Hi, next job: a cordless robot that cleans the floor, walls and waterline of a home pool. We'd build it for the big pool-equipment brand we already supply. They put their own label on it, want 30,000 a year, and reopen the price every spring. So the first version has to come in at €150 or less ex works, packed, with as few special parts and as little hand work as you can manage.

What they ask for: two hours on a charge, safe down to 4 m (IP68), and room for at least 2.5 litres of leaves and dirt. It should hold back sand down to 0.2 mm, and as much of the finer dust as possible. Owners must be able to empty and rinse the filter and change the worn brushes without tools. People will drag it out by its handle while it's still full of water, so reckon on 150 N there, and it should let its water go while it hangs. Dry it may weigh 9 kg at most, and it has to fit their carton: 450 wide, 500 long, 270 high, in mm, with everything fitted. It'll live in chlorinated or salt water and dry in full sun. It has to charge from the charger they already stock, 12.6 V at 3 A.

On the making side we're a normal appliance firm: our own assembly hall, toolroom and test tank, and the usual suppliers around us for sheet metal, machining, castings, extrusions, plastics, rubber, printed parts, boards, motors, packs and fasteners. Use whatever suits the numbers. Tell me plainly where it's tight.

# The design

**What the wall and the depth ask for**

The floor is easy; the wall sets the layout. There the robot must press itself on, carry its own weight under water and still scrub. So I want it only a few newtons heavier than neutral, with a pump whose jet leaves through the top and pushes the belly against the tiles. At 4 m the water presses with 0.39 bar on anything that stays dry.

Wheels or tracks: with two driven wheels out of four, only about half the pressing force grips. With a toothed rubber track on each side, all of it does but what the brushes carry. Tracks it is, with the axles 290 mm apart. They also steer, by running at different speeds.

A propeller of 56 mm pitch at 2,800 rpm would move water at 2.6 m/s without slip. At 60% of that, through the 2,375 mm² between the 57 mm duct and the 15 mm hub, I get 3.7 l/s and a thrust of 3.7 × 1.57 = 6 N. I estimate 2.3 N of weight under water once the shells have flooded, so tracks and brushes together need a friction of about 0.4. That holds at the motor's 12 V; at the pack's mean of 10.8 V the thrust is a fifth lower and the friction about 0.5. That is tight on wet tile. A steel bar of 190 × 8 × 8 mm, 0.1 kg, lies low in the dry box. It helps to keep the robot upright, and its width is my trim. At 25 mm it would add 0.2 kg or 2 N, and the wall would need 4.3 / 4.7 N = 0.9, more than I can count on from wet rubber.

**One dry box, three shafts**

Motors, battery and board could each have their own sealed housing, but then every one needs glands and wet cables. I put them all in one PC-ABS box with a ribbed cover, a gasket and 18 screws. Three shafts, two sockets, two water probes and the motors' twelve screws pass its walls, the screws on sealing washers. Each 8 mm shaft runs in two lip seals rated for 2 bar. At 0.04 N/mm² the most loaded cover rib carries a strip 45 mm wide over 104 mm, which gives about 15 MPa at its tip.

The pump motor stands upright, sunk between the two drive motors. Standing on the cover, it would lift the outlet by 64 mm, from 220 to 284 mm, and out of the carton. It takes 45 W and gives 0.12 N m × 293 rad/s = 35 W, so 10 W of heat must leave a closed box. I hang it on a flange of cast 316 stainless steel in the pump's stream. One turned bore there holds the motor's spigot and both seals.

**Torque for tracks and brushes**

Separate brush motors would mean more motors and more seals, and the €150 speaks against them. Instead each wheel has an internal ring of 52 teeth, module 2. A 12-tooth pinion drives the front ring, and a 12-tooth gear in every ring drives a brush half. The wheels turn at 27.7 rpm, the brushes at 120, the same way.

The gear motor gives 0.6 N m, so the wheel gets 0.6 × 4.33 × 0.9 = 2.3 N m. I allow 0.2 N m for each brush half, or 5 N at the fin tips. Two halves a side ask 1.9 N m at the wheel, and the weight on a wall adds 0.1. That leaves about a tenth, which must also cover the friction of shaft seals, track and bushes: tight, and to be tested. If it falls short, the brush fins must become shorter.

The rear brush takes 15 N through the track. The loop is moulded 9 mm short of its 980 mm path, which gives about 15 N in each run at a modulus of 12 MPa. The slack run then still holds about 7 N, and the 4.5 mm teeth stay engaged without a tensioner; how far the rubber slackens with age is to be tested.

The pinion pushes sideways with 53 N, 53 mm beyond the motor's nose: 56 MPa in the shaft, and 132 at the motor's peak of 1.4 N m, against the 200 or so that 316 bears in fatigue. The gear motor's bearing must be agreed with its maker. The wheels run on acetal bushes on 24 mm stubs of the side plate. Even 100 N at the track's middle, 19 mm out, gives only about 2 MPa there.

The side plate has its bearings, a dowel hole and a dowel slot at both ends, so one mould serves left and right. All four wheels, brush halves and wheel faces are alike too.

**Dirt, water and hands**

The basket sits behind the dry box and lifts out through a lid on top. A door in the belly would mean turning a wet robot over. Water enters a slot between two lips 11 mm off the tiles, lifts a silicone flap and passes 180 micron mesh, then foam pads. It then runs through a tunnel over the box to the propeller. A hood closes the chassis, so the pump draws little water through the shells' seams. The basket holds 3.2 litres.

The handle is the front lip of the deck, with a rounded grip behind it. A folding handle would add a hinge and height. Lifted there, the robot hangs tail down, so a second flap near the tail drains the chassis. The pull acts 15 mm ahead of the front deck screws, which take 95 N each: about 1 MPa of shear round 9 mm of thread.

The brush is a rubber mat wrapped round a plastic core and buttoned on studs, so it changes by hand.

**Materials and making**

At 30,000 a year nearly every shape pays for a mould. The chassis, hood and side plates come to about 0.4 m² of wall. In 1 mm stainless sheet that is 3.2 kg against 1.3 kg in ABS, and the robot would pass 9 kg. The shells outside, where the sun reaches, are ASA; chassis, hood and side plates are ABS. The small gears and the wheels' bushes are acetal, wheels PP with 30% glass, tracks and mats EPDM. Shell walls are 2.5 mm, and their screw bosses stand along the mould's opening. Filter pads, mesh and flaps are die-cut.

**Power and wiring**

The 12.6 V charger fixes three cells in series. Four in parallel, of 3.5 Ah each, give 10.8 V, 14 Ah, 151 Wh. The pump takes about 4 A and the drives, with less brush drag than I allow above, 1 A together: 54 W. Motor leads stay in the box. The leads of button and charging socket end in sealed plugs under the lid, and no wire crosses a moving joint. A clear disc with an 8 mm hole backs the button's seal, so 4 m of water puts 2 N on a 5 N switch.

**Assembly and service**

The dry box is built and leak-tested at 0.5 bar before it goes into the chassis. The lips of its shaft seals face the water, so whether they hold that air from inside is to be tried. Then come hood, duct, side rails, basket, nose with deck, lid and tail, and last the two sides with brushes, wheels and tracks. The grille snaps out with a thin blade and bares the impeller. A track comes off after its snapped covers. But the shells' screws lie behind the side plates and above the brushes, so both sides must come off before the dry box can. I accept that for clean outsides.

**Against the brief**

- Carton: met; 401 × 430 × 237 mm over wheel faces, tracks and the cap's strap, in 450 × 500 × 270.
- Mass: about 8 kg by estimate, under 9; weigh the first samples.
- Two hours: met with a new pack, 151 / 54 = 2.8 h at the mean of 54 W and 151 / 65 = 2.3 h even at the 65 W that walls take. Cells of 2.5 Ah would give 108 Wh, which is 2.0 h at the mean, without reserve, and 1.7 h on walls. An aged pack that still holds 80%, or 121 Wh, lasts 2.2 h at the mean but only 1.9 h on walls alone: missed there. Brushes that drag as hard as I allow take the drive motors up to their rated 10 W each: 43 W for the pump + 20 = 63 W, or 2.4 h with the new pack and 121 / 63 = 1.9 h with the aged one: missed there too. The cells of 3.5 Ah cost more, against the €150, and take longer to charge, 14 Ah / 3 A = 4.7 h at the least; the run with hard-dragging brushes is to be measured. Both misses stay open: two hours at 65 W from an aged pack take 130 / 0.8 = 163 Wh when new, so a fifth cell in parallel and a larger box, unless the buyer lets two hours mean a new pack. That answer isn't in yet.
- 4 m, IP68: the shaft seals are rated for 2 bar, and the cover rib's 15 MPa, or 19 in the leak test, stays well under the 50 or so of PC-ABS. The box's long 3 mm walls must still be worked out before its mould is cut; all to be tested.
- Debris: met, 3.2 litres against 2.5.
- Sand of 0.2 mm: the mesh's 0.18 mm opening holds it; what slips past through the hood's gaps is to be tested. The foam's pores are about 0.4 mm and catch finer dust only by depth; to be tested.
- Tool-free filter: met; lid and basket cover only snap, and the basket lifts out. Brushes: they need no tool, but unbuttoning a wet mat in place is to be tried.
- 150 N on the handle: screw threads fine, at 1 MPa against 20 or more for ASA in shear; lip, grip and the chassis posts under them to be pulled in a test.
- Draining while it hangs: provided for; time to be tested.
- Walls and waterline: to be tested, and the tightest point. Air that stays in brushes and wheels at launch also lightens it for a while. With the narrow steel bar the wall needs a friction of 2.3 / 4.7 N = 0.5 at 10.8 V. With the pack nearly empty, at 9 V, the thrust is only 4.7 × (9 / 10.8)² = 3.3 N and the friction 0.7, so the controller must make the robot do the walls first and the floor last, which isn't in the model yet. If wet tile doesn't give that grip, it needs more foam or a stronger pump. With so little steel in its front, the centre of mass lies only about 4 mm below that of buoyancy. Whether the robot still sinks, in salt water too, and stays upright and level, belongs in the same test.
- Salt, chlorine and sun: the materials are chosen for them; to be tested, above all the stainless flange in salt water and the acetal parts in chlorine.
- Charger: met for 12.6 V and 3 A; its plug must be checked against the keyed two-pin socket.
- €150: not costed yet; parts, moulds, hand work and packing must be priced before release. The shared sides, brushes without motors, tracks without tensioners and the single dry box serve it. About 120 screws work against it, and are the first place to save hand work.

design.py (build123d, millimetres) builds the pieces and their assembly, and ends with product, the parts list, where each made piece names the folder of its shop programs. Its other words: bodies: what moves as one, the first standing still; joins: how the copies of a body hold; joints: a tree, each at 0 in the pose drawn; after: joints that move first; holds_by: the pair that keeps a setting, or hand, or load; stops: copies that meet at the end of a range; couples: gears, screws, belts and cables; followers: pushed along until they touch; rolls: how it runs on the floor; cables: drawn only; order: each copy with the way it comes from, and how far; show: about six seconds of the product at work; comes_out: pulls right out; along: threaded on before the wire is fixed; pushed: stays until it is moved on; bends: pressed aside as the other moves; in_place: wound, tied or threaded where it sits; limbs: a latch, tab or flap that bends as part of its piece; yearly: how many are made in a year; spec: the ratings, loads, sizes and flows of such a product; drives: what moves each axis. Part 1 of 3:

FILE: design.py
"""Cordless tracked pool cleaner. The nose points to -y, its left side to +x."""
import math
from functools import cache

from build123d import *


# ---- Running gear
WIDTH, TRACK_W, AXLE_Y, AXLE_Z = 390, 40, 145, 70
TRACK_X = WIDTH / 2 - TRACK_W  # the tracks' inner edge
BAND_IN, BAND_OUT = 62, 65.3  # the track's radii round a wheel
TRACK_PITCH, WHEEL_TEETH, TOOTH_H = 10, 40, 4.5  # inner teeth, with a tread rib over every second one
TRACK_STRETCH = 9  # the loop is moulded, and drawn, so much shorter than its way round the wheels: about 15 N in each run
FACE_R, FACE_SLOTS, COVER_SLOT_PITCH = 61.7, 30, 20
MODULE, PINION_TEETH, RING_TEETH, GEAR_SHIFT, BACKLASH = 2, 12, 52, 0.3, 0.4
GEAR_ORBIT = MODULE * (RING_TEETH - PINION_TEETH) / 2
MOTOR_ANGLE, BRUSH_ANGLE = 30, 234  # round the front axle, from +y toward +z
MOTOR_Y, MOTOR_Z = (c + GEAR_ORBIT * f(math.radians(MOTOR_ANGLE)) for c, f in ((-AXLE_Y, math.cos), (AXLE_Z, math.sin)))
BRUSH_Y, BRUSH_Z = (c + GEAR_ORBIT * f(math.radians(BRUSH_ANGLE)) for c, f in ((-AXLE_Y, math.cos), (AXLE_Z, math.sin)))
BRUSH_R, SKIN_R, CORE_R, FINS, FIN_LEAVES, FIN_TURN = 39.3, 23.5, 20, 12, 5, 15  # the fins reach 1.7 past the tread, and the floor bends them back
STUD_Y, STUD_SIZE, STUD_NECK, STUD_TOP = 6.1, (3, 1.8), 23.2, 24.4  # the two rows of studs on which the mat is buttoned
FLOOD_NOTCH = (4, 9.5)  # the inner corner of the four notches in each disc of a brush core
BRUSH_X, BRUSH_L = 3.6, 130.6  # where a brush half begins, and its length
HEX_AF, HEX_L, JOURNAL_D, BRUSH_SEAT_D, SUPPORT_STUB_D = 14, 16, 18, 22.6, 14.8
PLATE_X, PLATE_T, CHEEK_W, CHEEK_R, LOBE_R = 137, 3.5, 15, 50, 19  # the side plate's inner face, its web and its rim
WHEEL_X, WHEEL_W, WHEEL_RIM, WHEEL_FLANGE, WEB_Z, WEB_T, SPOKES, WINDOW_R = 155, 40.3, 54.2, 1.7, 16, 3, 4, 47
GEAR_X, GEAR_W, PINION_HUB_D = 156, 11, 14
STUB_D, STUB_L, HUB_BORE = 24, 30, 30  # the stub axle, from the gears' plane outward
COVER_X, COVER_END, COVER_GAP = 193, 122, 1.2  # the gap is to the wheels and their faces
COVER_POSTS, COVER_CLIP_Y = [(y, z) for y in (-64, 64) for z in (-34, 34)], 40

# ---- Body
WALL, SEAM, LEAST_DRAFT = 2.5, 0.4, 0.55
CORNER_R, ROOT_R, SHUT_OFF = 1.2, 0.8, 4  # inside corners of the walls, the roots of ribs, and the lean of edges where a mould's halves shut on each other
SILL_Z = AXLE_Z + CHEEK_R  # the shells' lower edge, and the underside of the tub's rim
RIM_Z = SILL_Z + 3
NOSE_END, DECK_END, DECK_LINE, RAIL_END, LID_GAP = -86, -95, -127, 118, 2
# Sections from the lid's front to the tail: pivot y and z, lean, then (x, height) of the rail's foot and crease, the lid's foot and shoulder, the panel's foot and edge, and the crown's height
HULL = [
    (-100, 0, 0, (152.5, 127), (150, 150.5), (141, 153), (122, 202), (91, 209), (86, 213), 221),
    (-50, 0, 0, (152.5, 127), (150, 153), (141, 155.5), (118, 202), (89, 209), (84, 213), 221),
    (0, 0, 0, (152.5, 127), (150, 157), (140, 159.5), (113, 202), (87, 208), (82, 212), 219.5),
    (50, 0, 0, (152.5, 127), (149, 162), (138, 164), (107, 201), (84, 205), (79, 208.5), 215),
    (100, 0, 0, (152.5, 126), (146, 167), (134, 170.5), (100, 198), (81, 200.5), (76, 203), 207.5),
    (AXLE_Y, 0, 0, (152.5, 124.5), (138, 157), (125, 167), (93, 190), (77, 193), (72, 194), 198),
    (AXLE_Y, AXLE_Z, 17, (152.5, 54.5), (134, 76), (121, 86), (89, 107), (75, 110.5), (70, 111.5), 115),
    (AXLE_Y, AXLE_Z, 36, (152.5, 54.5), (133, 66), (120, 73), (88, 88), (74, 90.5), (68, 91), 93),
    (AXLE_Y, AXLE_Z, 62, (152.5, 54.5), (132, 61), (120, 64), (88, 69), (74, 70), (68, 70.5), 72),
    (AXLE_Y, AXLE_Z, 95, (152.5, 54.5), (132, 57), (120, 58), (88, 61), (74, 62), (68, 62.5), 64),
]
# The front fenders in the same way: foot, crease, top
FENDER = [
    (-AXLE_Y, AXLE_Z, -96, (152.5, 54.5), (131, 59), (122, 59.5)),
    (-AXLE_Y, AXLE_Z, -68, (152.5, 54.5), (131, 61), (122, 61)),
    (-AXLE_Y, AXLE_Z, -42, (152.5, 54.5), (131, 65), (121, 64.5)),
    (-AXLE_Y, AXLE_Z, -18, (152.5, 55), (134, 71), (122, 73)),
    (-148, 30, 5, (152.5, 96.5), (141, 116), (128, 120)),
    (-110, 0, 0, (152.5, 127), (147, 149.5), (137, 152.5)),
    (-82, 0, 0, (152.5, 127), (150, 151.5), (141, 154)),
]
LID_SEAM = [(-110, 154.8), (-50, 157.5), (0, 161.5), (50, 166), (100, 172.5), (130, 176)]  # (y, z)
DECK_SEAM = [(-200, 198), (-184, 187), (-168, 176), (-153, 168), (-131, 160), (-110, 156.5), (-70, 156.2)]
LID_REAR = [(0, 152), (50, 148.5), (95, 138)]  # (x, y)
# Plan outlines from the middle of the nose round its left side
NOSE = [
    [(0, -202, 105), (50, -200, 105), (90, -195, 105), (113, -183, 105), (128, -163, 105), (137, -133, 105), (143, -95, 105), (145, -30, 105)],
    [(0, -189, 200), (48, -187, 200), (84, -182, 200), (105, -172, 200), (120, -155, 200), (130, -130, 200), (136, -95, 200), (138, -30, 200)],
]
DECK_CREASE = (199, 198, 195, 190, 182, 172, 166, 166)  # heights on the nose's wall at which the deck leans in
DECK = [
    [(0, -179, 210), (46, -177, 209), (80, -172, 206), (99, -163, 203), (114, -149, 197), (124, -127, 188), (129, -95, 184), (131, -30, 184)],
    [(0, -172, 217), (42, -170, 215), (73, -165, 212), (90, -157, 209), (105, -144, 205), (115, -124, 200), (119, -95, 197), (121, -30, 197)],
    [(0, -158, 226), (32, -156, 226), (52, -152, 226), (62, -145, 226), (68, -136, 226), (72, -120, 226), (73, -95, 226), (74, -30, 226)],
]
APRON = [(66, 138, -205.6, -209.6), (106, 113, -205, -209), (136, 111, -168, -174)]  # z, half width, y of corner and middle; the tracks lead it by 5, and meet a wall first
# Blends between the nose's wall, the apron and the fenders: (x, y, z) on the crease, and the reach to each side
WALL_COVE = [(98, -190, 113, 7), (106, -185, 122, 10), (113, -179, 130, 11), (120, -169, 138, 11), (127, -155, 145, 9), (132, -140, 149, 6), (135, -127, 151, 3)]
APRON_COVE = [(104, -180, 127, 6), (107, -186, 120, 7), (111, -192, 112, 7), (116, -198, 102, 5), (122, -201, 92, 5), (128, -204, 82, 4), (133, -204, 73, 2)]
FRONT_COVE = [(108, -183, 124, 5), (97, -190, 121, 7), (80, -195, 118, 7), (55, -198, 118, 7), (28, -199, 118, 7), (0, -200, 118, 7)]
ARCH = [(152, 72), (131, 77), (113, 100), (0, 98)]  # the apron's lower edge, (x, z)
RECESS, RECESS_END = [(102, 225), (104, 204.5), (118, 195.5), (129, 179), (150, 177)], -69  # the lid's finger recess, (x, z)
ROOF_Y, ROOF_Z, ROOF_R, PLATEAU_H = -95, 218, 540, 4.5
PLATEAU = [(0, -163), (68, -158), (74, -124), (88, -99), (88, -20)]
ARC_FRONT, ARC_REAR, ARC_X, ARC_GROOVES = (-65, -73), (-39, -50), 82, (7, 15.5)  # y of the blue arc's edges, in the middle and at the ends
VENT_X, VENT_L = 20, 28  # its grooves are open here, at the top of the shells, and let the air out
HANDLE_X, HANDLE_Z, HANDLE_LIP_Z, HANDLE_BACK = 88, 141, 168, -151
GRIP_X, GRIP_LIP, GRIP_BOW, GRIP_SCREW_X, GRIP_SEAT = 72, (-187.8, 190), (4.2, -3), (-54, -18, 18, 54), (7, 3.4)  # the inner edge of the deck's lip in the middle, its shift at the ends, and a screw's seat from it
OUTLET_Y, OUTLET_D, VANES, GRILLE_RING_R, GRILLE_HUB_D, GRILLE_TOP = -107, 61, 6, 18.5, 15, 220
PAD_X, PAD_Y, BUTTON_PAD_Z, PORT_PAD_Z = 90, -125, 213.5, 217
BUTTON_D, BUTTON_H, BUTTON_TRAVEL, CAP_D, CAP_H, CAP_RIBS, TETHER_Y = 25, 4, 0.9, 27, 16, 30, -105
PORT_THREAD, PORT_PITCH, PORT_THREAD_L, PORT_CORE, PORT_H = 22, 1.5, 7.5, 20.4, 11.5
PANEL_THREAD, PANEL_PITCH, PANEL_FLAT, NUT_H = 16, 1.5, 7.2, 5  # the box's sealed sockets: M16 x 1.5 with two flats
CAP_Z, TETHER_DECK, TETHER_LIFT = PORT_PAD_Z + 0.1, 10, 12
HINGE_Y, HINGE_Z, HINGE_X, PIN_X, PIN_D, PIN_L = 156, 187, 40, 15, 5, 30  # two pins, each from PIN_X outward
TONGUE_END, NOTCH_Y, LID_SWING, LID_RIB_X, LID_FOOT_X = 161, 166.5, 100, (-37.5, -22, -7.5, 7.5, 22, 37.5), 70
TOWER_X, TOWER_Y, TOWER_Z, EAR_Z = 103, 163, 160, 177  # tub, nose, liner and deck meet on one screw
TAIL_TOWER_Z = 157  # the rear posts are lower, under the tail's sloping skin
SIDE_TOWER_X, SIDE_TOWER_Z, NOSE_SCREW_Y, RAIL_SCREW_Y, TAIL_SCREW_Y = 133, 140, -94, (-60, 25, 102), 143
DECK_SCREW, DECK_SCREW_Z = (118, -107), 172
ARC_SCREW, ARC_SEAT_Z = (45, -56), 207.5
CATCH_X, CATCH_Y, CATCH_Z, CATCH_W, CATCH_BITE, CATCH_SCREWS, LEDGE_X = 109, -42, 186, 16, 2.2, (-4.3, 4.3), 123
GRILLE_R, GRILLE_Z, GRILLE_BARB, DUCT_TOP = 29.7, 203, (8, 0.7, 3), 214  # the grille snaps into the duct: its barbs' width, reach and height
GATE_GROOVE = (4, 0.6)  # in the duct's socket, for the grille's gate mark: width and depth
POD_Z, POD_EAR_Z, POD_FLOOR_Z, POD_EAR, KEY_BOARD_Z, KEY_BOARD_HOLE = 200, 190, 182, 15.5, 191.8, 8.5  # the button's sealed cup
WELL_D, WELL_TOP, LEAD_D = 9.4, 7.5, 4  # where its lead is potted
BUTTON_SEAL_D, BUTTON_SEAL_T, BUTTON_SEAL_GAP, BACKING_D, BACKING_T, BACKING_HOLE = 34, 1.5, 1.2, 29.8, 1.5, 8
BUTTON_SEAL_Z = POD_Z - (BUTTON_SEAL_T + BUTTON_SEAL_GAP) / 2

# ---- Inside
TUB_WALL, FLOOR_Z = 3.5, 20
TUB = [(FLOOR_Z, 123.2, 118), (52, 123.8, 126), (72, 124.1, 143), (82, 124.3, 151.8), (RIM_Z, 125, 152.5)]  # z, half width, half length
RIM = [(148, 148), (122, 174), (80, 186)]  # a corner of the tub's rim
DOWEL_Y, DOWEL_D, DOWEL_DROP, DOWEL_SLOT, PLATE_HOLE = 80, 6, 12, 7.5, 4.2  # the plate's screw holes are coarse, ISO 273
DOWELS = [(-DOWEL_Y, AXLE_Z), (DOWEL_Y, AXLE_Z - DOWEL_DROP)]  # the one beside the motor enters a round hole in the side plate, the other a slot
SHAFT_SLOT_W, SHAFT_SLOT_Z = 9.6, MOTOR_Z - 6  # at its floor
PLATE_SCREWS = [(y, z) for y in (-DOWEL_Y, 0, DOWEL_Y) for z in (40, 106)]
SUPPORT_SCREW_Y = (161, 178)
INLET_Y, INLET_L, INLET_W, INLET_SCREWS = 40, 146, 24, [(x, y) for x in (-115, 115) for y in (-18, 18)]
COLLAR_Y, COLLAR_SIZE, COLLAR_H, THROAT_GAP, INLET_LIP_H = 47, (153, 43), 14, 3, 10.5
DRAIN_Y, FLAP_SIZE, FLAP_HINGE, FLAP_SCREW_X, FLAP_ROOT, FLAP_SWING, DRAIN_SWING = 100, (154, 40, 1.5), 19, (-55, 0, 55), 7, 70, 30  # the drain lies lowest when the robot hangs by its handle
FLAP_EDGE, FLAP_HOLE, FLAP_GRIP, STRIP_T = 6, 5.4, 1.2, 2.2
BOX_X, BOX_Y0, BOX_Y1, BOX_Z0, BOX_Z1, BOX_WALL, BOX_LID_T, BOX_DRAFT = 109, -137, -33, 34, 136, 3, 4, 0.75
BOX_Y, BOX_FLANGE, BOX_RIB_X = (BOX_Y0 + BOX_Y1) / 2, 11.5, (-95, -57, -19, 19, 57, 95)
BOX_SCREWS = [(x, y) for x in BOX_RIB_X for y in (BOX_Y0 - 7, BOX_Y1 + 7)] + [(s * (BOX_X + 7), y) for s in (-1, 1) for y in (-128, -90, -52)]
BOX_FEET = [(x, y) for x in (-92, 92) for y in (-94, -48)]
CORD_D, GROOVE_W, GROOVE_H = 3, 3.8, 2.35
SHAFT_D, SHAFT_FLAT, SEAL_D, SEAL_W = 8, 3, 16, 5  # rotary lip seals 8 x 16 x 5, DIN 3760
MOTOR_X, MOTOR_L, MOTOR_D, MOTOR_PCD, MOTOR_WALL, MOTOR_SPIGOT = 103.6, 72, 37, 31, 4.6, 12
PUMP_Z, PUMP_L, PUMP_D, PUMP_WALL, TURRET_Z = 152, 76, 50, 3, 156
FLANGE_W, FLANGE_SPIGOT, FLANGE_CORD, FLANGE_SCREWS = 58, 51, 2, [(x, y) for x in (-23, 23) for y in (-23, 23)]
FLANGE_TOP = PUMP_WALL + 2 * SEAL_W + 1.5
IMPELLER_Z, IMPELLER_D, BLADES, BLADE_SPAN, BLADE_PITCH = 170, 55.5, 3, 90, 56
DUCT_Z, DUCT_D, DUCT_SCREW_X = 176, 57, 44
BATTERY_Y, BATTERY_SIZE, CLAMP_SCREW_X, CLAMP_Z, CLAMP_TOP = -59, (142, 39, 58), 83, 49, 100.2
BOARD_Z, BOARD_T, BOARD_SIZE, BOARD_HOLES = 107, 1.6, (170, 42), [(x, y) for x in (-62, 62) for y in (-14.5, 14.5)]
# The main board's sockets: place on the board, pins, pitch
SOCKETS = {"battery": ((74.5, 6), 4, 3.96), "thermistor": ((73, 16), 2, 2.5), "charge": ((76, -8), 2, 3.96), "pump": ((-8, -15), 2, 3.96), "left": ((40, -16), 6, 2.5), "right": ((-44, -16), 6, 2.5), "button": ((-76, -8), 4, 2.5), "probes": ((-76, 8), 2, 2.5)}
LEAD_X, LEAD_Y, LEAD_THREAD, LEAD_PLUG_Z, LEAD_ARM = 93, -72, (12, 1), 4, (26, 19)  # M12 connectors, IEC 61076-2-101: the angled plug's reach and height
PROBES, PROBE_Z, WASHER = [(-42, -47), (-30, -47)], 131, (3.6, 7.5, 1)
HOOD_SIZE, HOOD_DECK_Z, HOOD_Z, HOOD_SCREWS = (248.4, 304.4), 146.1, DUCT_Z - 0.3, [(x, y) for x in (-85, 85) for y in (-159, 159)]
BAY_X, BAY_FRONT, BAY_REAR, TUNNEL_X, TUNNEL_FRONT, STOP_Y = 119.5, -28, 126, 78, -147, 127.7
BASKET_Y, BASKET_L, BASKET_W, BASKET_R, BASKET_Z0, BASKET_WALL, BASKET_DRAFT = 53, 216, 117, 12, 29.5, 2, 1.2  # 3.2 litres
BASKET_Z1 = HOOD_Z + 2 * BASKET_WALL  # over its own rim and that of the filter frame
BASKET_RIM, THROAT_Z, MESH_T, PANE, PANE_BAR, TAB_W = 9.5, 58, 0.2, (38, 62), 6, 36
FOAM_T, FOAM_GAP, FOAM_H, FRAME_Z0, FRAME_RIB, FRAME_SLOTS = 6, 5, 142, 31, (3.6, 1.2), 3
PAD_SIZE, CAP_SEAL_D, CAP_SEAL_T = (116, 28, 4), 20.8, 2
FLOAT_SIZE, FLOAT_AT = (70, 25, 40), (42, -166.5)
BALLAST_SIZE, BALLAST_Y, BALLAST_Z, BALLAST_SCREW_X, BALLAST_HOLE = (190, 8, 8), -96.5, 45, 60, 4  # with the floats it leaves the flooded robot 2.3 N of weight under water, and the centre of mass 4 below that of buoyancy
PUMP_FLOAT, PUMP_FLOAT_H = [(68, -145), (68, -102), (82, -96), (82, -20)], 26
PILOT = {2.2: 1.7, 2.9: 2.2, 3.5: 2.7, 4.2: 3.3}  # cored holes for tapping screws
CLEAR = {2.2: 2.5, 2.9: 3.3, 3: 3.3, 3.5: 3.9, 4.2: 4.6}

ADD, CUT, KEEP = Mode.ADD, Mode.SUBTRACT, Mode.INTERSECT
BOTTOM = (Align.CENTER, Align.CENTER, Align.MIN)


# ---- Modelling helpers
def lean(height, draft=1.0):
    return abs(height) * math.tan(math.radians(draft))


def polar(r, angle):
    return r * math.cos(math.radians(angle)), r * math.sin(math.radians(angle))


def both(x, y):
    return [(x, y), (-x, y)]


def block(x0, x1, y0, y1, z0, z1):
    return Solid.make_box(x1 - x0, y1 - y0, z1 - z0, Plane((x0, y0, z0)))


def peg(at, d, z0, z1, draft=0.75):
    """A boss or a core pin along z: d across at z0, narrowing toward z1 by its draft."""
    plane = Plane((*at, z0), z_dir=(0, 0, z1 - z0))
    if not draft:
        return Solid.make_cylinder(d / 2, abs(z1 - z0), plane)
    return Solid.make_cone(d / 2, d / 2 - math.copysign(lean(z1 - z0, draft), draft), abs(z1 - z0), plane)


def oblong(length, width, r, z, at=(0, 0)):
    wire = Wire.make_rect(length, width)
    return Pos(*at, z) * (wire.fillet_2d(r, wire.vertices()) if r else wire)


def slab(at, length, width, r, z0, z1, draft=1.0):
    """A rib, wall or pocket with round corners: full size at z0, narrowing toward z1 by its draft, or by one draft in length and another in width."""
    shorter, less = (math.copysign(lean(z1 - z0, angle), angle) for angle in (draft if isinstance(draft, tuple) else (draft, draft)))
    return Solid.make_loft([oblong(length, width, r, z0, at), oblong(length - 2 * shorter, width - 2 * less, r and max(r - less, 0.3), z1, at)], True)


def turned(profile):
    """A body of revolution about z from its corners: (r, z), or (r, z, radius) where one is rounded."""
    face = Face(Wire.make_polygon([(r, 0, z) for r, z, *_ in profile]))
    for r, z, radius in (corner for corner in profile if len(corner) > 2):
        face = face.fillet_2d(radius, face.vertices().sort_by_distance((r, 0, z))[:1])
    return Solid.revolve(face, 360, Axis.Z)


def footed(at, d, z0, z1, radius=CORNER_R, draft=0.75):
    """A boss as peg gives it, with a fillet round its foot at z0."""
    way, r = math.copysign(0.5, z1 - z0), d / 2
    return Pos(*at) * turned([(0, z0 - way), (r + radius + 0.1, z0 - way), (r + radius + 0.1, z0 - way / 20), (r, z0 - way / 20, radius), (r - lean(z1 - z0, draft), z1), (0, z1)])


def on_level(shapes, z):
    """Those of the edges or faces that lie flat at that height."""
    return ShapeList(shape for shape in shapes if all(abs(at.Z - z) < 0.001 for at in (shape.center(), *shape.vertices())))


def rounded(body, z, radius):
    """The body with the edges of its top or bottom, at z, rounded."""
    return body.fillet(radius, on_level(body.edges(), z))


def roots(body, z):
    """The edges along which walls stand on, or hang from, the faces at that height."""
    return [edge for face in on_level(body.faces(), z) for wire in face.inner_wires() for edge in wire.edges()]


def nearest(edges, *points):
    """The edge that passes closest to each point."""
    return [edges.sort_by_distance(at)[0] for at in points]


def blend(points, trims):
    """A closed outline through corners, each eased over its trim: a length, or under 1 a share of its two sides."""
    points, edges = [Vector(p) for p in points], []

    def step(i, j):
        way = points[j % len(points)] - points[i]
        return points[i] + way * (trims[i] if trims[i] < 1 else trims[i] / way.length)

    for i, corner in enumerate(points):
        if trims[i]:
            edges.append(Edge.make_bezier(step(i, i - 1), corner, step(i, i + 1)))
        edges.append(Edge.make_line(step(i, i + 1), step((i + 1) % len(points), i)))
    return Wire(edges)


def shifted(points, by, closed=False):
    """The corners of a line that runs beside the given one, to its left."""
    corners, out = [Vector(*p[:2]) for p in points], []
    ways = [(b - a).normalized() for a, b in zip(corners, corners[1:] + corners[:1] * closed)]
    for i, corner in enumerate(corners):
        a, b = (ways[i - 1], ways[i]) if closed else (ways[max(i - 1, 0)], ways[min(i, len(ways) - 1)])
        moved = corner + Vector(-(a + b).Y, (a + b).X) * (by / (1 + a.dot(b)))
        out.append((moved.X, moved.Y, *points[i][2:]))
    return out


def mirrored(half):
    """A whole outline from its half, which ends on the centre plane."""
    return [*half, *((-p[0], *p[1:]) for p in half[-2::-1])]


def prism(wire, way):
    return Solid.extrude(Face(wire), Vector(way))


def drafted(corners, trims, z0, z1, draft=1.0, inset=0.0):
    """An anticlockwise outline drawn from z0 to z1 with draft."""
    ends = ((z0, inset), (z1, inset + math.copysign(lean(z1 - z0, draft), draft)))
    return Solid.make_loft([blend([(*p, z) for p in shifted(corners, by, True)], trims) for z, by in ends], True)


def across(x):
    """The place of a piece whose own z is the product's x: on the left side, or turned about for the right."""
    return Location(Plane((0, 0, 0), x_dir=(0, x, 0), z_dir=(x, 0, 0)))


def pilot(at, d, z0, z1):
    """The cored hole for a tapping screw that enters at z0, with its lead-in."""
    r, way = PILOT[d] / 2 + 0.05, math.copysign(1, z1 - z0)
    return Pos(*at) * turned([(0, z0), (r + 0.4, z0), (r, z0 + 0.4 * way), (r - lean(z1 - z0, LEAST_DRAFT), z1), (0, z1)])


def hole(at, d, z0, z1):
    return peg(at, d, z0, z1, 0)


def d_bore(mouth, floor):
    """The seat for a motor's shaft and its flat: snug at its floor, drafted toward its mouth."""
    def section(z, play):
        r, x = SHAFT_D / 2 + play, SHAFT_FLAT + play
        y = math.sqrt(r * r - x * x)
        return Wire([Edge.make_three_point_arc((x, y, z), (-r, 0, z), (x, -y, z)), Edge.make_line((x, -y, z), (x, y, z))])

    return Solid.make_loft([section(mouth, 0.02 + lean(floor - mouth, LEAST_DRAFT)), section(floor, 0.02)], True)


def panel_hole(at, z0, z1):
    """The hole for a socket's thread; its flats keep the socket from turning."""
    return peg(at, PANEL_THREAD + 0.4, z0, z1) & slab(at, 2 * PANEL_FLAT + 0.4, 30, 0, z0, z1, 0.75)


def side_view(corners, half):
    """An outline of (y, z) drawn out to both sides."""
    return prism(Wire.make_polygon([(-half, y, z) for y, z in corners]), (2 * half, 0, 0))


def hexagon(flats, z0, z1, draft=0.0):
    return drafted([polar(flats / math.sqrt(3), 60 * k) for k in range(6)], [0] * 6, z0, z1, draft)


def around(shape, count, start=0.0):
    return [Rot(0, 0, start + 360 * k / count) * shape for k in range(count)]


# ---- The skin. Each body takes a depth: 0 is its outside, WALL the room inside it.
def swept(rows, trims, depth):
    """A smooth body through symmetric sections on leaning planes. Its room runs past both ends and the underside."""
    table = []
    for y, z, angle, *corners in rows:
        crown = [(0, corners[-2][1] + (corners.pop() - corners[-1][1]) / 0.6)] if not isinstance(corners[-1], tuple) else []
        half = [(corners[0][0] + 0.8, corners[0][1] - 30), *corners]
        line = shifted([*half, *crown, *((-x, h) for x, h in half[::-1])], depth)
        line[0], line[-1] = ((x, h - depth) for x, h in (line[0], line[-1]))
        up, back = polar(1, angle)
        past = depth * ((not table) * -1 + (len(table) == len(rows) - 1)) / 2
        table.append([Vector(x, y + h * back + past * up, z + h * up - past * back) for x, h in line])
    ways = [Edge.make_spline(list(column), parameters=list(range(len(rows)))) for column in zip(*table)]
    steps = 2 * (len(rows) - 1)
    eased = [0, *trims, *[0.8] * len(crown), *trims[::-1], 0]
    return Solid.make_loft([blend([way.geom_adaptor().Value(k / 2).Coord() for way in ways], eased) for k in range(steps + 1)])


@cache
def hull(depth):
    return swept(HULL, (0, 2, 0, 5, 2, 2), depth)


def ring(half):
    """A plan outline round the nose, closed behind."""
    points = [Vector(p) for p in mirrored(half[::-1])]
    return Wire([Edge.make_spline(points, parameters=list(range(len(points)))), Edge.make_line(points[-1], points[0])])


def inside(half, inset, drop=0.0):
    whole = shifted(mirrored(half[::-1]), -inset)
    return [(x, y + inset * (k == 0), z - drop) for k, (x, y, z) in enumerate(whole[:len(half)])][::-1]


def under(seam, drop=0.0):
    """All that lies below a seam, given in side view."""
    line = [Vector(-200, y, z) for y, z in shifted(seam, -drop)]
    a, b = line[0], line[-1]
    rest = Wire.make_polygon([b, (-200, 300, b.Z), (-200, 300, 0), (-200, -300, 0), (-200, -300, a.Z), a], close=False)
    return prism(Wire([Edge.make_spline(line), *rest.edges()]), (400, 0, 0))


@cache
def underside(end):
    """All that lies below the shells' lower edge: the wheel arch, and the arch over the brush at that end."""
    with BuildPart() as p:
        with BuildSketch(Plane.YZ):
            with Locations((0, AXLE_Z)):
                SlotCenterToCenter(2 * AXLE_Y, 2 * (CHEEK_R + SEAM))
        extrude(amount=200, both=True)
        arch = [(x, 0, z) for x, z in mirrored([(200, 0), (200, ARCH[0][1]), *ARCH])]
        add(prism(blend(arch, (0, 0, 0, 0, 10, 0, 10, 0, 0, 0, 0)), (0, 300 * end, 0)))
    return p.part


def handle_outline(y, grow):
    x, z = HANDLE_X + grow, HANDLE_Z - grow
    return blend([(x + 6, y, 230), (-x - 6, y, 230), (-x, y, z), (x, y, z)], (0, 0, 20 + grow, 20 + grow))


def cove(a, b, guide):
    """A hollow blend along the crease between two bodies. guide: points near the crease, each with the blend's reach."""
    skins, sections = (a.shell(), b.shell()), []
    crease = Compound(list(skins[0].intersect(skins[1])))
    for *near, reach in guide:
        at = crease.closest_points(Vector(near))[0]
        up = [min(skin.faces(), key=lambda face: face.distance_to(at)).normal_at(at) for skin in skins]
        plane, root = Plane(at, z_dir=up[0].cross(up[1])), at - (up[0] + up[1]) * 1.5
        away = [(other - own * own.dot(other)).normalized() for own, other in (up, up[::-1])]
        start, end = ((skin.closest_points(at + way * reach + own)[0] - own * 0.2).project_to_plane(plane) for skin, way, own in zip(skins, away, up))
        sections.append(Wire([Edge.make_bezier(start, at, end), Edge.make_line(end, root), Edge.make_line(root, start)]))
    return Solid.make_loft(sections)


def inside_fillet(body, near, steps=10, reach=1.25 * CORNER_R):
    """A lofted fillet along the inside corner that passes near a point; it runs so far up each wall."""
    edge, sections = nearest(body.edges(), near)[0], []
    walls = [face for face in body.faces() if any(map(edge.is_same, face.edges()))]
    for at in (edge @ (0.01 + 0.98 * k / steps) for k in range(steps + 1)):
        up = [wall.normal_at(at) for wall in walls]
        start, end = (at + (other - own * own.dot(other)).normalized() * reach - own * 0.08 for own, other in (up, up[::-1]))
        corner, root = (at - (up[0] + up[1]) * depth for depth in (0.08, 0.8))
        sections.append(Wire([Edge.make_bezier(start, corner, end), Edge.make_line(end, root), Edge.make_line(root, start)]))
    return Solid.make_loft(sections)


@cache
def nose_body(depth):
    """Fenders, apron and the nose's wall up to the deck, with the bevel round the handle."""
    with BuildPart() as wall:
        add(Solid.make_loft([ring([(x, y, z - depth) for x, y, z in inside(half, depth)]) for half in NOSE], True))
        add(under(DECK_SEAM, depth + SEAM / 2), mode=KEEP)
        add(Solid.make_loft([handle_outline(-203, 22 + 1.6 * depth), handle_outline(-184, -2 + 1.6 * depth)], True), mode=CUT)
    rings = []
    for (z, x, corner, middle), drop in zip(APRON, (1, 0.45, 1)):
        outline = [(x, -150 + 3 * depth), (-x, -150 + 3 * depth), (-x, corner), (0, 2 * middle - corner), (x, corner)]
        rings.append(blend([(*q, z - drop * depth) for q in shifted(outline, depth * (0.6 if z > 120 else 1), True)], (0, 0, 9, 0.85, 9)))
    apron, fenders = Solid.make_loft(rings, True), swept(FENDER, (0, 2.5, 3), depth)
    left = [cove(wall.part.solid(), fenders, WALL_COVE), cove(apron, fenders, APRON_COVE)]
    with BuildPart() as p:
        add([wall.part, apron, fenders])
        add([*left, *map(mirror_of, left), cove(wall.part.solid(), apron, mirrored(FRONT_COVE))])
    return p.part


def roof(rise):
    """The ball of which the deck's top is a part."""
    return Pos(0, ROOF_Y, ROOF_Z - ROOF_R) * Rot(90, 0, 0) * Rot(0, 0, -90) * Solid.make_sphere(ROOF_R + rise)


def arc_outline(front, grow, z):
    """The blue arc's rear edge, closed at y = front."""
    x, (middle, end) = ARC_X + grow, (y + grow for y in ARC_REAR)
    return blend([(x + 4, front, z), (x, end, z), (0, 2 * middle - end, z), (-x, end, z), (-x - 4, front, z)], (0, 17 + grow / 2, 0.7, 17 + grow / 2, 0))


def before_arc(shift):
    """All that lies in front of the blue arc; its rear face leans forward for draft."""
    middle, end = (y + shift + 1 for y in ARC_FRONT)
    edge = Edge.make_three_point_arc((100, end - 2, 198), (0, middle, 198), (-100, end - 2, 198))
    rest = Wire.make_polygon([edge @ 1, (-100, -250, 198), (100, -250, 198), edge @ 0], close=False)
    return prism(Wire([edge, *rest.edges()]), (0, -2, 40))


@cache
def deck_body(depth):
    """The deck with its raised middle, and the pads of button and charging port."""
    low, high = NOSE
    crease = [tuple(Vector(a) + (Vector(b) - Vector(a)) * ((z - a[2]) / (b[2] - a[2]))) for a, b, z in zip(low, high, DECK_CREASE)]
    rings = [inside(half, depth * inset, depth * drop) for half, inset, drop in zip((low, crease, *DECK), (1, 1, 0.85, 0.65, 0.5), (0, 0.25, 0.55, 0.8, 0.9))]
    with BuildPart() as raised:
        outline = mirrored(PLATEAU[::-1])[::-1]
        add(Solid.make_loft([blend([(*q, z) for q in shifted(outline, by + 1.4 * depth)], (0, 8, 8, 18, 0.6, 18, 8, 8, 0)) for z, by in ((206, -6), (226, 14))], True))
        add(roof(PLATEAU_H - depth), mode=KEEP)
        add(before_arc(-depth), mode=KEEP)
    with BuildPart() as p:
        add(Solid.make_loft([ring(half) for half in rings], True))
        add(roof(-depth), mode=KEEP)
        add(raised.part)
        for x, z in ((-PAD_X, BUTTON_PAD_Z), (PAD_X, PORT_PAD_Z)):
            add(peg((x, PAD_Y), 31 - depth + 2 * lean(z - 201, 14), 201 - depth, z - depth, 14))
    return p.part


def deck_plan(gap):
    """The deck seen from above, with the tongue that carries the blue arc."""
    with BuildPart() as p:
        add([block(-200, 200, -250, DECK_END + gap, 100, 250), prism(arc_outline(DECK_END - 5, gap, 100), (0, 0, 150))])
    return p.part


def tail_plan(gap):
    """The tail seen from above."""
    line = [Vector(x, y + gap, 50) for x, y in mirrored(LID_REAR[::-1])]
    side = [(131, RAIL_END + gap, 50), (200, RAIL_END + gap, 50), (200, 300, 50)]
    rest = Wire.make_polygon([line[0], *side, *((-x, y, z) for x, y, z in side[::-1]), line[-1]], close=False)
    return prism(Wire([Edge.make_spline(line), *rest.edges()]), (0, 0, 200))


def behind_rail(gap):
    """All that lies behind the slanted seam between rail and tail."""
    return prism(Wire.make_polygon([(-200, y + gap, z) for y, z in ((RAIL_END - 8, 192), (RAIL_END + 4, 166), (RAIL_END + 36, 112), (RAIL_END + 36, 0), (320, 0), (320, 260), (RAIL_END - 8, 260))]), (400, 0, 0))


@cache
def lid_body(depth):
    """The hull with a finger recess in each front corner."""
    floor = shifted(RECESS, -depth)
    with BuildPart() as p:
        add(hull(depth))
        ends = ((-110, 0), (RECESS_END - 6 + depth / 2, 0), (RECESS_END + depth, 7))
        recess = Solid.make_loft([blend([(x + 0.7 * out, y, z + 0.7 * out) for x, z in (*floor, (150, 225))], (0, 3, 9, 3, 0, 0)) for y, out in ends], True)
        add([recess, recess.mirror(Plane.YZ)], mode=CUT)
    return p.part


def skin_z(body, at):
    """The height of a body's top over a point."""
    return max(point.Z for point, _ in body.find_intersection_points(Axis((*at, 0), (0, 0, 1))))


def hung_boss(room, at, screw, z):
    """A screw boss that hangs from a shell's inside down to z, and its cored hole."""
    top, d = skin_z(room, at), 2 * screw + 0.4
    return peg(at, d + 2 * lean(top + 8 - z, 0.75), top + 8, z), pilot(at, screw, z, min(top - 1, z + 11 * PILOT[screw]))


def rib_roots(room, x, width, top, y0, y1):
    """The fillets along both sides of a rib that hangs from a shell's inside; it is width thick at the height top, and drafted from there."""
    reach, steps = 1.25 * CORNER_R, max(2, round((y1 - y0) / 10))

    def side(s, y):
        half = width / 2 - lean(top - skin_z(room, (x, y)), LEAST_DRAFT)
        foot, toe = (x + s * (half + out) for out in (-0.15, reach))
        z, end = (skin_z(room, (at, y)) + 0.12 for at in (foot, toe))
        return [(foot, y, z - reach - 0.2), (foot, y, z), (toe, y, end), (toe, y, end + 0.5)][::s]

    return Solid.make_loft([blend([*side(1, y), *side(-1, y)], (0, reach, 0, 0, 0, 0, reach, 0)) for y in (y0 + (y1 - y0) * k / steps for k in range(steps + 1))])


def tower(at, z0, z1, depth=0.0):
    """A hollow post for a screw from below: its outside, or the room in it."""
    return peg(at, 12.4 - 2 * depth + 2 * lean(z1 - z0), z0 - depth, z1 - 1.4 * depth, 1)


# ---- Shells
def make_nose():
    """Apron, fenders and the wall round the handle, with a shelf that carries the deck."""
    front, rear = both(TOWER_X, -TOWER_Y), both(*DECK_SCREW)
    bosses = [hung_boss(nose_body(WALL), at, 3.5, SIDE_TOWER_Z) for at in both(SIDE_TOWER_X, NOSE_SCREW_Y)]
    with BuildPart() as p:
        add(nose_body(0))
        add([tower(at, 154, DECK_SCREW_Z) for at in rear])
        add(nose_body(WALL), mode=CUT)
        for trim in (underside(-1), block(-200, 200, NOSE_END, 0, 0, 250), handle_window(), shelf_window()):
            add(trim, mode=CUT)
        add([boss & block(-200, 200, -250, 0, 0, 155) for boss, _ in bosses])
        add([peg(at, 8.8, 170, z) for at in front for z in (TOWER_Z, EAR_Z)])
        add([cored for _, cored in bosses] + [peg(at, CLEAR[3.5], 170, z, -LEAST_DRAFT) for at in front for z in (TOWER_Z, EAR_Z)], mode=CUT)
        add([tower(at, 154, DECK_SCREW_Z, 2.2) for at in rear], mode=CUT)
        add([hole(at, CLEAR[3.5], 160, DECK_SCREW_Z) for at in rear], mode=CUT)
        fillet(nearest(p.edges(), *((x, y + 6.5, 156) for x, y in rear)), CORNER_R)
        add([inside_fillet(p.part, (*at, 162)) for at in both(125, -146)])  # under the shelf
        add(inside_fillet(p.part, (0, APRON[1][3] + WALL, APRON[1][0] - 1), 10, WALL))  # behind the apron's edge
    return p.part


def handle_window():
    return prism(handle_outline(-230, 0), (0, 90, 0))


def shelf_window():
    """The opening in the nose's shelf, for duct, leads and water."""
    return prism(blend([(108, -60, 150), (-108, -60, 150), (-108, -150, 150), (108, -150, 150)], (0, 0, 8, 8)), (0, 0, 60))


def pad_screws(side):
    """The two screws of the button's pod (-1) or of the charging socket (1)."""
    return [(side * (PAD_X - s * POD_EAR), PAD_Y + s * POD_EAR) for s in (1, -1)]


def on_lip(x, y=0.0, z=0.0):
    """A point so far from the inner edge of the deck's lip."""
    bow = (x / GRIP_X) ** 2
    return x, GRIP_LIP[0] + bow * GRIP_BOW[0] + y, GRIP_LIP[1] + bow * GRIP_BOW[1] + z


def grip_seats():
    return [((x, y), z) for x, y, z in (on_lip(x, *GRIP_SEAT) for x in GRIP_SCREW_X)]


def arc_cup(at, depth):
    """The cup in the deck that takes a boss of the blue arc: its outside, or the room in it."""
    return peg(at, 11.4 - 2 * depth, 215 + 3 * depth, ARC_SEAT_Z - 2 + depth)


def make_deck():
    """The front deck, whose lip is the carrying handle."""
    room, button, port = deck_body(WALL), (-PAD_X, PAD_Y), (PAD_X, PAD_Y)
    bosses = [hung_boss(room, at, 3.5, EAR_Z + WALL) for at in both(TOWER_X, -TOWER_Y)] + [hung_boss(room, at, 3.5, DECK_SCREW_Z) for at in both(*DECK_SCREW)]
    bosses += [hung_boss(room, at, 2.9, z) for at, z in grip_seats()] + [hung_boss(room, at, 2.9, POD_EAR_Z) for at in pad_screws(1) + pad_screws(-1)]
    with BuildPart() as hollow:
        add(room)
        add([boss for boss, _ in bosses] + [arc_cup(at, 0) for at in both(*ARC_SCREW)], mode=CUT)
        add([slab(at, 64, 1.9, 0, 222, 203, LEAST_DRAFT) for at in both(ARC_X - 6, DECK_END - 2)], mode=CUT)  # ribs across the corners of the tongue
        add(peg(button, 34.4, 216, POD_Z) - peg(button, 29.6, POD_Z, 217), mode=CUT)  # the ring that clamps the button's seal
    with BuildPart() as p:
        add(deck_body(0))
        add(hollow.part, mode=CUT)
        add(under(DECK_SEAM, -SEAM / 2), mode=CUT)
        add(deck_plan(0), mode=KEEP)
        line = block(PAD_X + 19, 150, DECK_LINE - SEAM / 2, DECK_LINE + SEAM / 2, 150, 220) - deck_body(0).translate((-0.3, 0, -0.3))  # the fine seam down each corner
        add([line, mirror_of(line)], mode=CUT)
        r = OUTLET_D / 2
        add(Pos(0, OUTLET_Y) * turned([(0, 200), (r, 200), (r, GRILLE_TOP + 0.3), (r + 6, GRILLE_TOP + 3.3), (0, GRILLE_TOP + 3.3)]), mode=CUT)
        add([hole(button, BUTTON_D + 0.5, POD_Z, 220), hole(port, PORT_THREAD + 0.5, PORT_PAD_Z - 4, 220), slab((PAD_X, TETHER_Y), 9.4, 2.9, 0, 200, 220, 0)], mode=CUT)
        add([slab(at, VENT_L + 2, 2 * (ARC_REAR[0] - ARC_FRONT[0]) - 6, 3, 205, 225, 0) for at in both(VENT_X, ARC_REAR[0])], mode=CUT)  # under the blue arc's vents
        add([cored for _, cored in bosses] + [arc_cup(at, 2) for at in both(*ARC_SCREW)], mode=CUT)
        add([hole(at, CLEAR[2.9], 200, 215) for at in both(*ARC_SCREW)], mode=CUT)
        fillet(nearest(p.edges(), (0, ARC_FRONT[0], ROOF_Z - 1), (0, ARC_FRONT[0] - WALL, ROOF_Z + 1.5)), CORNER_R)  # both corners of the step under the blue arc
        fillet(nearest(p.edges(), (PAD_X - 14, PAD_Y, PORT_PAD_Z - WALL), *((x, y + dy, ROOF_Z - 2) for x, y in both(ARC_X - 19, DECK_END - 2) for dy in (-1, 1))), ROOT_R)
    return p.part


def rail_body(depth):
    return hull(depth) & under(LID_SEAM, SEAM / 2 + depth)


@cache
def make_left_rail():
    """The white strip beside the lid, with the ledge on which the lid lies."""
    room = rail_body(WALL)
    bosses = [hung_boss(room, (SIDE_TOWER_X, y), 3.5, SIDE_TOWER_Z) for y in RAIL_SCREW_Y]
    with BuildPart() as p:
        add(rail_body(0))
        add(block(LEDGE_X, 200, NOSE_END + SEAM, 200, SILL_Z + SEAM, 250), mode=KEEP)
        add(room.cut(*(boss for boss, _ in bosses)), mode=CUT)
        add(behind_rail(0), mode=CUT)
        add([cored for _, cored in bosses], mode=CUT)
    return p.part


def make_right_rail():
    with BuildPart() as p:
        add(mirror_of(make_left_rail()))
    return p.part


def mirror_of(shape):
    return shape.mirror(Plane.YZ)


def make_tail():
    """The rear cover. Two pads and two tabs under it shut the lid's pins in."""
    room = hull(WALL)
    bosses = [hung_boss(room, at, 3.5, TAIL_TOWER_Z) for at in both(TOWER_X, TOWER_Y)] + [hung_boss(room, at, 3.5, SIDE_TOWER_Z) for at in both(SIDE_TOWER_X, TAIL_SCREW_Y)]
    ribs = [slab(at, 5.4, 4.4, 0.5, 195, HINGE_Z + PIN_D / 2 + 0.2) for at in both(HINGE_X + 3.4, HINGE_Y)]
    ribs += [slab(at, 2.4, 9, 0.5, 195, HINGE_Z - 4) for at in both(PIN_X + PIN_L + 1.4, HINGE_Y)]
    with BuildPart() as p:
        add(hull(0))
        add(tail_plan(0), mode=KEEP)
        add(room.cut(*ribs, *(boss for boss, _ in bosses)), mode=CUT)
        add(underside(1), mode=CUT)
        add(behind_rail(SEAM), mode=KEEP)
        add(block(-HINGE_X - SEAM, HINGE_X + SEAM, 100, NOTCH_Y, 150, 250), mode=CUT)
        add(slab((0, AXLE_Y + 63.1), 9, 2.4, 0.5, ARCH[-1][1] - 0.2, ARCH[-1][1] + 2.6))  # a land for the gate
        add([cored for _, cored in bosses], mode=CUT)
    return p.part


def stop_arm():
    """The arm behind the lid's hinge, in side view: its back, and the foot that meets the hood when the lid is open."""
    turn, opened = Rot(0, 0, LID_SWING), [(STOP_Y + lean(HOOD_Z - z) - HINGE_Y, z - HINGE_Z) for z in (162, 167)]
    foot = [(HINGE_Y + at.X, HINGE_Z + at.Y) for at in ((turn * Pos(*q)).position for q in opened)]
    return [(TONGUE_END, HINGE_Z + 3), (TONGUE_END + 4, HINGE_Z - 3.5), (foot[0][0], foot[0][1] + 2.8)], foot


def catch_screws():
    return [(x, y + dy) for x, y in both(CATCH_X, CATCH_Y) for dy in CATCH_SCREWS]


def make_lid():
    """The filter lid: a raised panel, two finger recesses and a bead round the blue arc. Six ribs run on past the hinge as its stop arm."""
    room = lid_body(WALL)
    bosses = [hung_boss(room, at, 2.9, CATCH_Z) for at in catch_screws()]
    tongue = block(-HINGE_X, HINGE_X, 100, TONGUE_END, 150, 250)
    (back, foot), heel, knee = stop_arm(), (HINGE_Y - 4, HINGE_Z - 20), (BAY_REAR - 2, HINGE_Z - 3.5)
    blades = [slab((x, HINGE_Y - 40), 2.9, 170, 0, 216, 155, LEAST_DRAFT) for x in LID_RIB_X]
    ribs = [blade & side_view([(42, 216), knee, heel, foot[1], (foot[1][0], 216)], 50) for blade in blades]
    coves = [rib_roots(room, x, 2.9, 216, 66, HINGE_Y - 10) for x in LID_RIB_X if x > 0] + [rib_roots(room, LID_FOOT_X, 2.6, 216, BASKET_Y - 12, BASKET_Y + 12)]
    ribs += [slab(at, 2.6, 26, 0, 216, BASKET_Z1 + BASKET_WALL + 0.8, 0.6) for at in both(LID_FOOT_X, BASKET_Y)]  # they keep the basket from floating up
    arm = [blade & side_view([*back, *foot, heel, knee, (back[0][0] - 3, back[0][1])], 50) for blade in blades]
    span, elbow = slab((0, HINGE_Y), 2 * LID_RIB_X[-1], 80, 0, 216, 155, 0), (back[1][0] - 1.8, back[1][1] - 1.5)
    arm.append(span & side_view([(back[0][0] - 2.4, back[0][1] + 1.4), *back, foot[0], elbow, (back[0][0] - 2.3, back[0][1] - 1.6)], 50))
    under_web = side_view([elbow, foot[0], (foot[0][0], 155), (elbow[0], 155)], 50)
    arm += [span & rib_roots(under_web, x, 2.9, 216, elbow[0] + 0.5, foot[0][0] - 2.5) for x in LID_RIB_X]
    with BuildPart() as knuckles:
        with BuildSketch(Plane.YZ):
            with Locations((HINGE_Y, HINGE_Z)):
                Circle(PIN_D / 2 + 2.2)
                Trapezoid(PIN_D + 4.9, 9, 91, align=(Align.CENTER, Align.MIN))
        extrude(amount=HINGE_X, both=True)
        add([slab(at, HINGE_X - PIN_X + 2, 20, 0, 200, 180, 0.6) for at in both((HINGE_X + PIN_X) / 2 - 1.3, HINGE_Y)], mode=KEEP)
    with BuildPart() as bead:
        add(Solid.make_loft([arc_outline(DECK_END - 5, grow, z) for grow, z in ((4.6, 204), (3.4, 225))], True))
        add(slab((0, 0), 200, -2 * ARC_FRONT[1], 0, 204, 226, 10), mode=KEEP)
        add(roof(PLATEAU_H + 1.4), mode=KEEP)
    with BuildPart() as p:
        add(lid_body(0))
        add(under(LID_SEAM, -SEAM / 2), mode=CUT)
        add(tail_plan(-LID_GAP) - tongue, mode=CUT)
        add(bead.part)
        add(deck_plan(SEAM), mode=CUT)
        add(prism(Wire.make_polygon([(x, DECK_END + y, 150) for x, y in mirrored([(0, -9), (145, -9), (145, 2.2), (106, 0), (0, 0)])[:-1]]), (0, 0, 70)), mode=CUT)  # room for the low corners to swing
        add(room.cut(*ribs, *knuckles.solids(), *(boss for boss, _ in bosses)), mode=CUT)
        add([*coves, *map(mirror_of, coves)])
        add(arm)
        add([cored for _, cored in bosses] + pin_bores(HINGE_X), mode=CUT)
    return p.part


def pin_bores(end):
    return [across(s) * hole((s * HINGE_Y, HINGE_Z), PIN_D + 0.2, PIN_X - 0.1, end) for s in (1, -1)]

def make_lid_catch():
    """A leaf whose nose clicks under the rail's ledge: it goes in on a ramp of 30 degrees and lets go on one of 60. Drawn in side view, from its screws."""
    edge, ledge = LEDGE_X - CATCH_X, -31.3
    outside = [(8, 0), (edge - 2, -10), (edge - 0.2, ledge + 0.1), (edge + CATCH_BITE, ledge - CATCH_BITE * math.tan(math.radians(30))), (edge - 1.4, ledge - 7.4)]
    outline = [(-5, 0), (-5, -2), (6.8, -2), *shifted(outside, -1.6)[1:], *outside[::-1]]
    with BuildPart() as p:
        add([drafted(outline, [0] * len(outline), 0, z, LEAST_DRAFT) for z in (CATCH_W / 2, -CATCH_W / 2)])
        with BuildSketch(Plane.XZ):
            with Locations([(0, z) for z in CATCH_SCREWS]):
                Circle(CLEAR[2.9] / 2)
        extrude(amount=3, both=True, mode=CUT)
    return p.part


def liner_front(depth):
    """All that lies behind the liner's glossy front."""
    rings = [blend([(100, -100, z), (-100, -100, z), (-100, y + 6, z), (0, y - 4, z), (100, y + 6, z)], (0, 0, 0, 0.9, 0)) for z, y in ((130, -189 + depth), (159, -188 + depth), (HANDLE_LIP_Z + 1, -183 + 1.2 * depth))]
    return Solid.make_loft([*rings, rings[-1].moved(Location((0, 7, 40)))], True)


def liner_pocket(depth):
    """The room for the fingers, which is open to the front and, behind the deck's lip, upward."""
    x, back = HANDLE_X - 1.4 + depth, HANDLE_BACK - 1.5 + depth
    ends = ((HANDLE_LIP_Z - depth, 0), (210, 2.8))
    pocket = Solid.make_loft([blend([(x + out, -220, z), (x + out, back + out / 2, z), (-x - out, back + out / 2, z), (-x - out, -220, z)], (0, 6 + depth, 6 + depth, 0)) for z, out in ends], True)
    return rounded(pocket, HANDLE_LIP_Z - depth, CORNER_R + depth)


def liner_top():
    """All that lies above the liner's upper edge, which follows the deck."""
    return prism(Wire.make_polygon([(-100, y, z) for y, z in ((-200, 180), (-178, 186), (-168, 193), (-158, 193), (-154, 201), (-100, 201), (-100, 250), (-200, 250))]), (200, 0, 0))


def over_ear(s):
    """The room over an ear of the liner, which the mould's cavity reaches."""
    return slab((s * (HANDLE_X + 32), -TOWER_Y), 60, 8, 0, EAR_Z + WALL, 230, (-0.6, -SHUT_OFF))


def make_handle_liner():
    """The black scoop in the nose: a glossy front with a raised border below, and the pocket for the fingers above."""
    with BuildPart() as p:
        add(liner_front(0))
        add(prism(handle_outline(-230, -0.3), (0, 90, 0)), mode=KEEP)
        add(prism(handle_outline(-230, -4.5), (0, 90, 0)) - liner_front(0.6) - block(-99, 99, -300, 0, HANDLE_LIP_Z + 0.5, 250), mode=CUT)
        add(liner_front(WALL) - liner_pocket(WALL), mode=CUT)
        add(liner_pocket(0), mode=CUT)
        add(liner_top(), mode=CUT)
        for s in (1, -1):  # ears
            add(slab((s * (TOWER_X - 5), -TOWER_Y), 18, 8, 1, EAR_Z, EAR_Z + WALL, 0))
            add(over_ear(s), mode=CUT)
            add(hole((s * TOWER_X, -TOWER_Y), CLEAR[3.5], EAR_Z, EAR_Z + WALL), mode=CUT)
    return p.part


def grip_body(depth):
    """A round bar behind the deck's lip, a little below its edge: its outside, or the room in it."""
    outline = [(0.3 + depth, depth - 1.5), (13.4 - depth, depth - 1.5), (13.8 - depth, 10 + depth), (0.5 + depth, 10 + depth)]
    sections = [blend([on_lip(k * (GRIP_X + 2) / 2, *q) for q in outline], (2 if not depth else 1, 8 - depth, 0, 0)) for k in range(-2, 3)]
    return Solid.make_loft(sections) & slab((0, GRIP_LIP[0]), 2 * (GRIP_X - depth), 80, 0, 205, 180)


def grip_top(drop=0.0):
    """All that lies above the grip's rim, which is low in front, where the deck leans over it."""
    outline = [(-30, 2.6 - drop), (3.2, 2.6 - drop), (11, 8.5 - drop), (50, 8.5 - drop), (50, 60), (-30, 60)]
    return Solid.make_loft([Wire.make_polygon([on_lip(k * (GRIP_X + 30) / 2, *q) for q in outline]) for k in range(-2, 3)])


def make_handle_grip():
    """What the fingers hook round when the robot is lifted."""
    with BuildPart() as p:
        add(grip_body(0))
        add(grip_top(), mode=CUT)
        add(grip_body(WALL).cut(*(peg(at, 9.6, z - 6, z) for at, z in grip_seats())), mode=CUT)
        add([peg(at, 6.4, z - 7, z - 2) for at, z in grip_seats()] + [hole(at, CLEAR[2.9], z - 3, z) for at, z in grip_seats()], mode=CUT)
    return p.part


def make_blue_arc():
    """The trim behind the deck: two grooves part it into three stripes."""
    def inset(by):
        return prism(arc_outline(DECK_END, -by, 200), (0, 0, 30))

    vents = [slab(at, VENT_L, 50, 0, 190, 240, 0) for at in both(VENT_X, ARC_REAR[0])]
    with BuildPart() as p:
        add(inset(0.1))
        add(before_arc(0.3), mode=CUT)
        add(roof(PLATEAU_H - 0.3), mode=KEEP)
        for by in ARC_GROOVES:
            add(inset(by) - inset(by + 2.5) - (roof(PLATEAU_H - 1.5) - vents), mode=CUT)
        add(roof(PLATEAU_H - 3.2).cut(*(peg(at, 6.6, 222, ARC_SEAT_Z) for at in both(*ARC_SCREW))), mode=CUT)
        add([pilot(at, 2.9, ARC_SEAT_Z, ARC_SEAT_Z + 8) for at in both(*ARC_SCREW)], mode=CUT)
    return p.part


def make_grille():
    """The outlet: six swept vanes, a ring and a hub. Two barbs hold it in the duct; a thin blade frees them, and lays the impeller bare."""
    top, r, hub, (wide, reach, crest) = GRILLE_TOP - GRILLE_Z, GRILLE_R, GRILLE_HUB_D / 2, GRILLE_BARB
    spine = [polar(hub - 0.8, 0), polar(hub + 4.5, -50), polar(r - 1.2, -82)]
    vane = drafted([*shifted(spine, -0.7), *shifted(spine, 0.7)[::-1]], (0, 0.7, 0, 0, 0.7, 0), top - 7, top, 0.75)
    barbs = turned([(r - 1, 0.6), (r - 0.2, 0.6), (r + reach, crest - 0.5), (r + reach, crest), (r - 1, crest)]) & block(-wide / 2, wide / 2, -40, 40, 0, top)
    with BuildPart() as p:
        add(turned([(r - 1.4, 0), (r - 0.5, 0), (r, 0.6), (r, crest), (r - 0.25, top), (r - 1.4, top), (r - 1.55, top - 7)]))
        add(turned([(GRILLE_RING_R + side * half, z) for side, half, z in ((-1, 0.7, top - 7), (1, 0.7, top - 7), (1, 0.6, top), (-1, 0.6, top))]))
        add(turned([(0, top + 0.6), (hub - 0.8, top + 0.6), (hub - 0.2, top), (hub, top - 7), (hub - 2, top - 7), (hub - 2.2, top - 1.6, ROOT_R), (0, top - 1.6)]))
        add(around(vane, VANES, 22))
        add(barbs)
    return p.part


def make_button():
    """The key: its collar lies under the deck, its stem on the seal over the switch. z = 0 is the seal."""
    r, top, collar = BUTTON_D / 2, BUTTON_PAD_Z + BUTTON_H - POD_Z, BUTTON_PAD_Z - WALL - POD_Z
    with BuildPart() as p:
        add(turned([(0, 0), (1.6, 0), (1.8, top - 2, ROOT_R), (r - 2, top - 2, CORNER_R), (r - 0.7, BUTTON_TRAVEL), (r + 1.1, BUTTON_TRAVEL), (r + 1.3, collar), (r, collar), (r - 0.1, top), (0, top)]))
        fillet(p.edges().group_by(Axis.Z)[-1].filter_by(GeomType.CIRCLE), 1.2)
    return p.part


def make_button_seal():
    with BuildPart() as p:
        Cylinder(BUTTON_SEAL_D / 2, BUTTON_SEAL_T, align=BOTTOM)
    return p.part


def make_seal_backing():
    """A clear disc that carries the seal, so that 4 m of water press on the switch with 2 N at most."""
    with BuildPart() as p:
        Cylinder(BACKING_D / 2, BACKING_T, align=BOTTOM)
        Hole(BACKING_HOLE / 2)
    return p.part


def make_button_pod():
    """The cup that holds the button's board and clamps its seal; resin in its well seals and grips the lead. z = 0 is its underside."""
    top, ear, board = POD_Z - BUTTON_SEAL_GAP - POD_FLOOR_Z, POD_EAR_Z - POD_FLOOR_Z, KEY_BOARD_Z - POD_FLOOR_Z
    with BuildPart() as p:
        add(turned([(LEAD_D / 2 + 0.5, 0), (18.1, 0), (18.25, ear - 1.25), (18.1, top + 0.7), (17.1, top + 0.7), (17.1, top), (15.2, top), (15, 2), (LEAD_D / 2 + 0.1, 2), (LEAD_D / 2 + 0.1, 0.4)]))
        add(peg((0, 0), WELL_D + 3.6, 2, WELL_TOP) - peg((0, 0), WELL_D, WELL_TOP, 2))
        add(around(slab((14.1, 0), 3.4, 2, 0, 2, BUTTON_SEAL_Z - BACKING_T - POD_FLOOR_Z), 8, 22.5))
        with BuildSketch(Plane.XY.offset(ear - 2.5)):
            SlotCenterToCenter(2 * math.sqrt(2) * POD_EAR, 8, rotation=45)
            Circle(17, mode=CUT)
            with Locations((POD_EAR, POD_EAR), (-POD_EAR, -POD_EAR)):
                Circle(CLEAR[2.9] / 2, mode=CUT)
        extrude(amount=2.5)
        add([peg(at, 5, 2, board) for at in both(KEY_BOARD_HOLE, 0)])
        add([pilot(at, 2.2, board, 2) for at in both(KEY_BOARD_HOLE, 0)], mode=CUT)
    return p.part


def cap_blank():
    r, bore, ceiling = CAP_D / 2, PORT_CORE / 2, CAP_H - 3
    with BuildPart() as p:
        add(turned([(bore + 1, 0), (r, 0), (r - 0.2, CAP_H - 1.2), (r - 1.4, CAP_H), (2.2, CAP_H), (1.9, CAP_H - 0.3), (1.9, CAP_H - 1.4), (3.3, CAP_H - 1.4), (3.4, ceiling),
                    (bore - lean(ceiling, LEAST_DRAFT), ceiling), (bore, 1)]))
        add(around(peg((r - 0.2, 0), 1.7, 0, CAP_H - 2.5, 1), CAP_RIBS))
    return p.part


def make_port_cap():
    """The ribbed cap of the charging port; it swivels on the tether's stud. Thread M22 x 1.5."""
    with BuildPart() as p:
        add(cap_blank())
        Cylinder(PORT_THREAD / 2, PORT_THREAD_L, align=BOTTOM, mode=CUT)
    return p.part


def make_cap_seal():
    with BuildPart() as p:
        Cylinder(CAP_SEAL_D / 2, CAP_SEAL_T, align=BOTTOM)
    return p.part
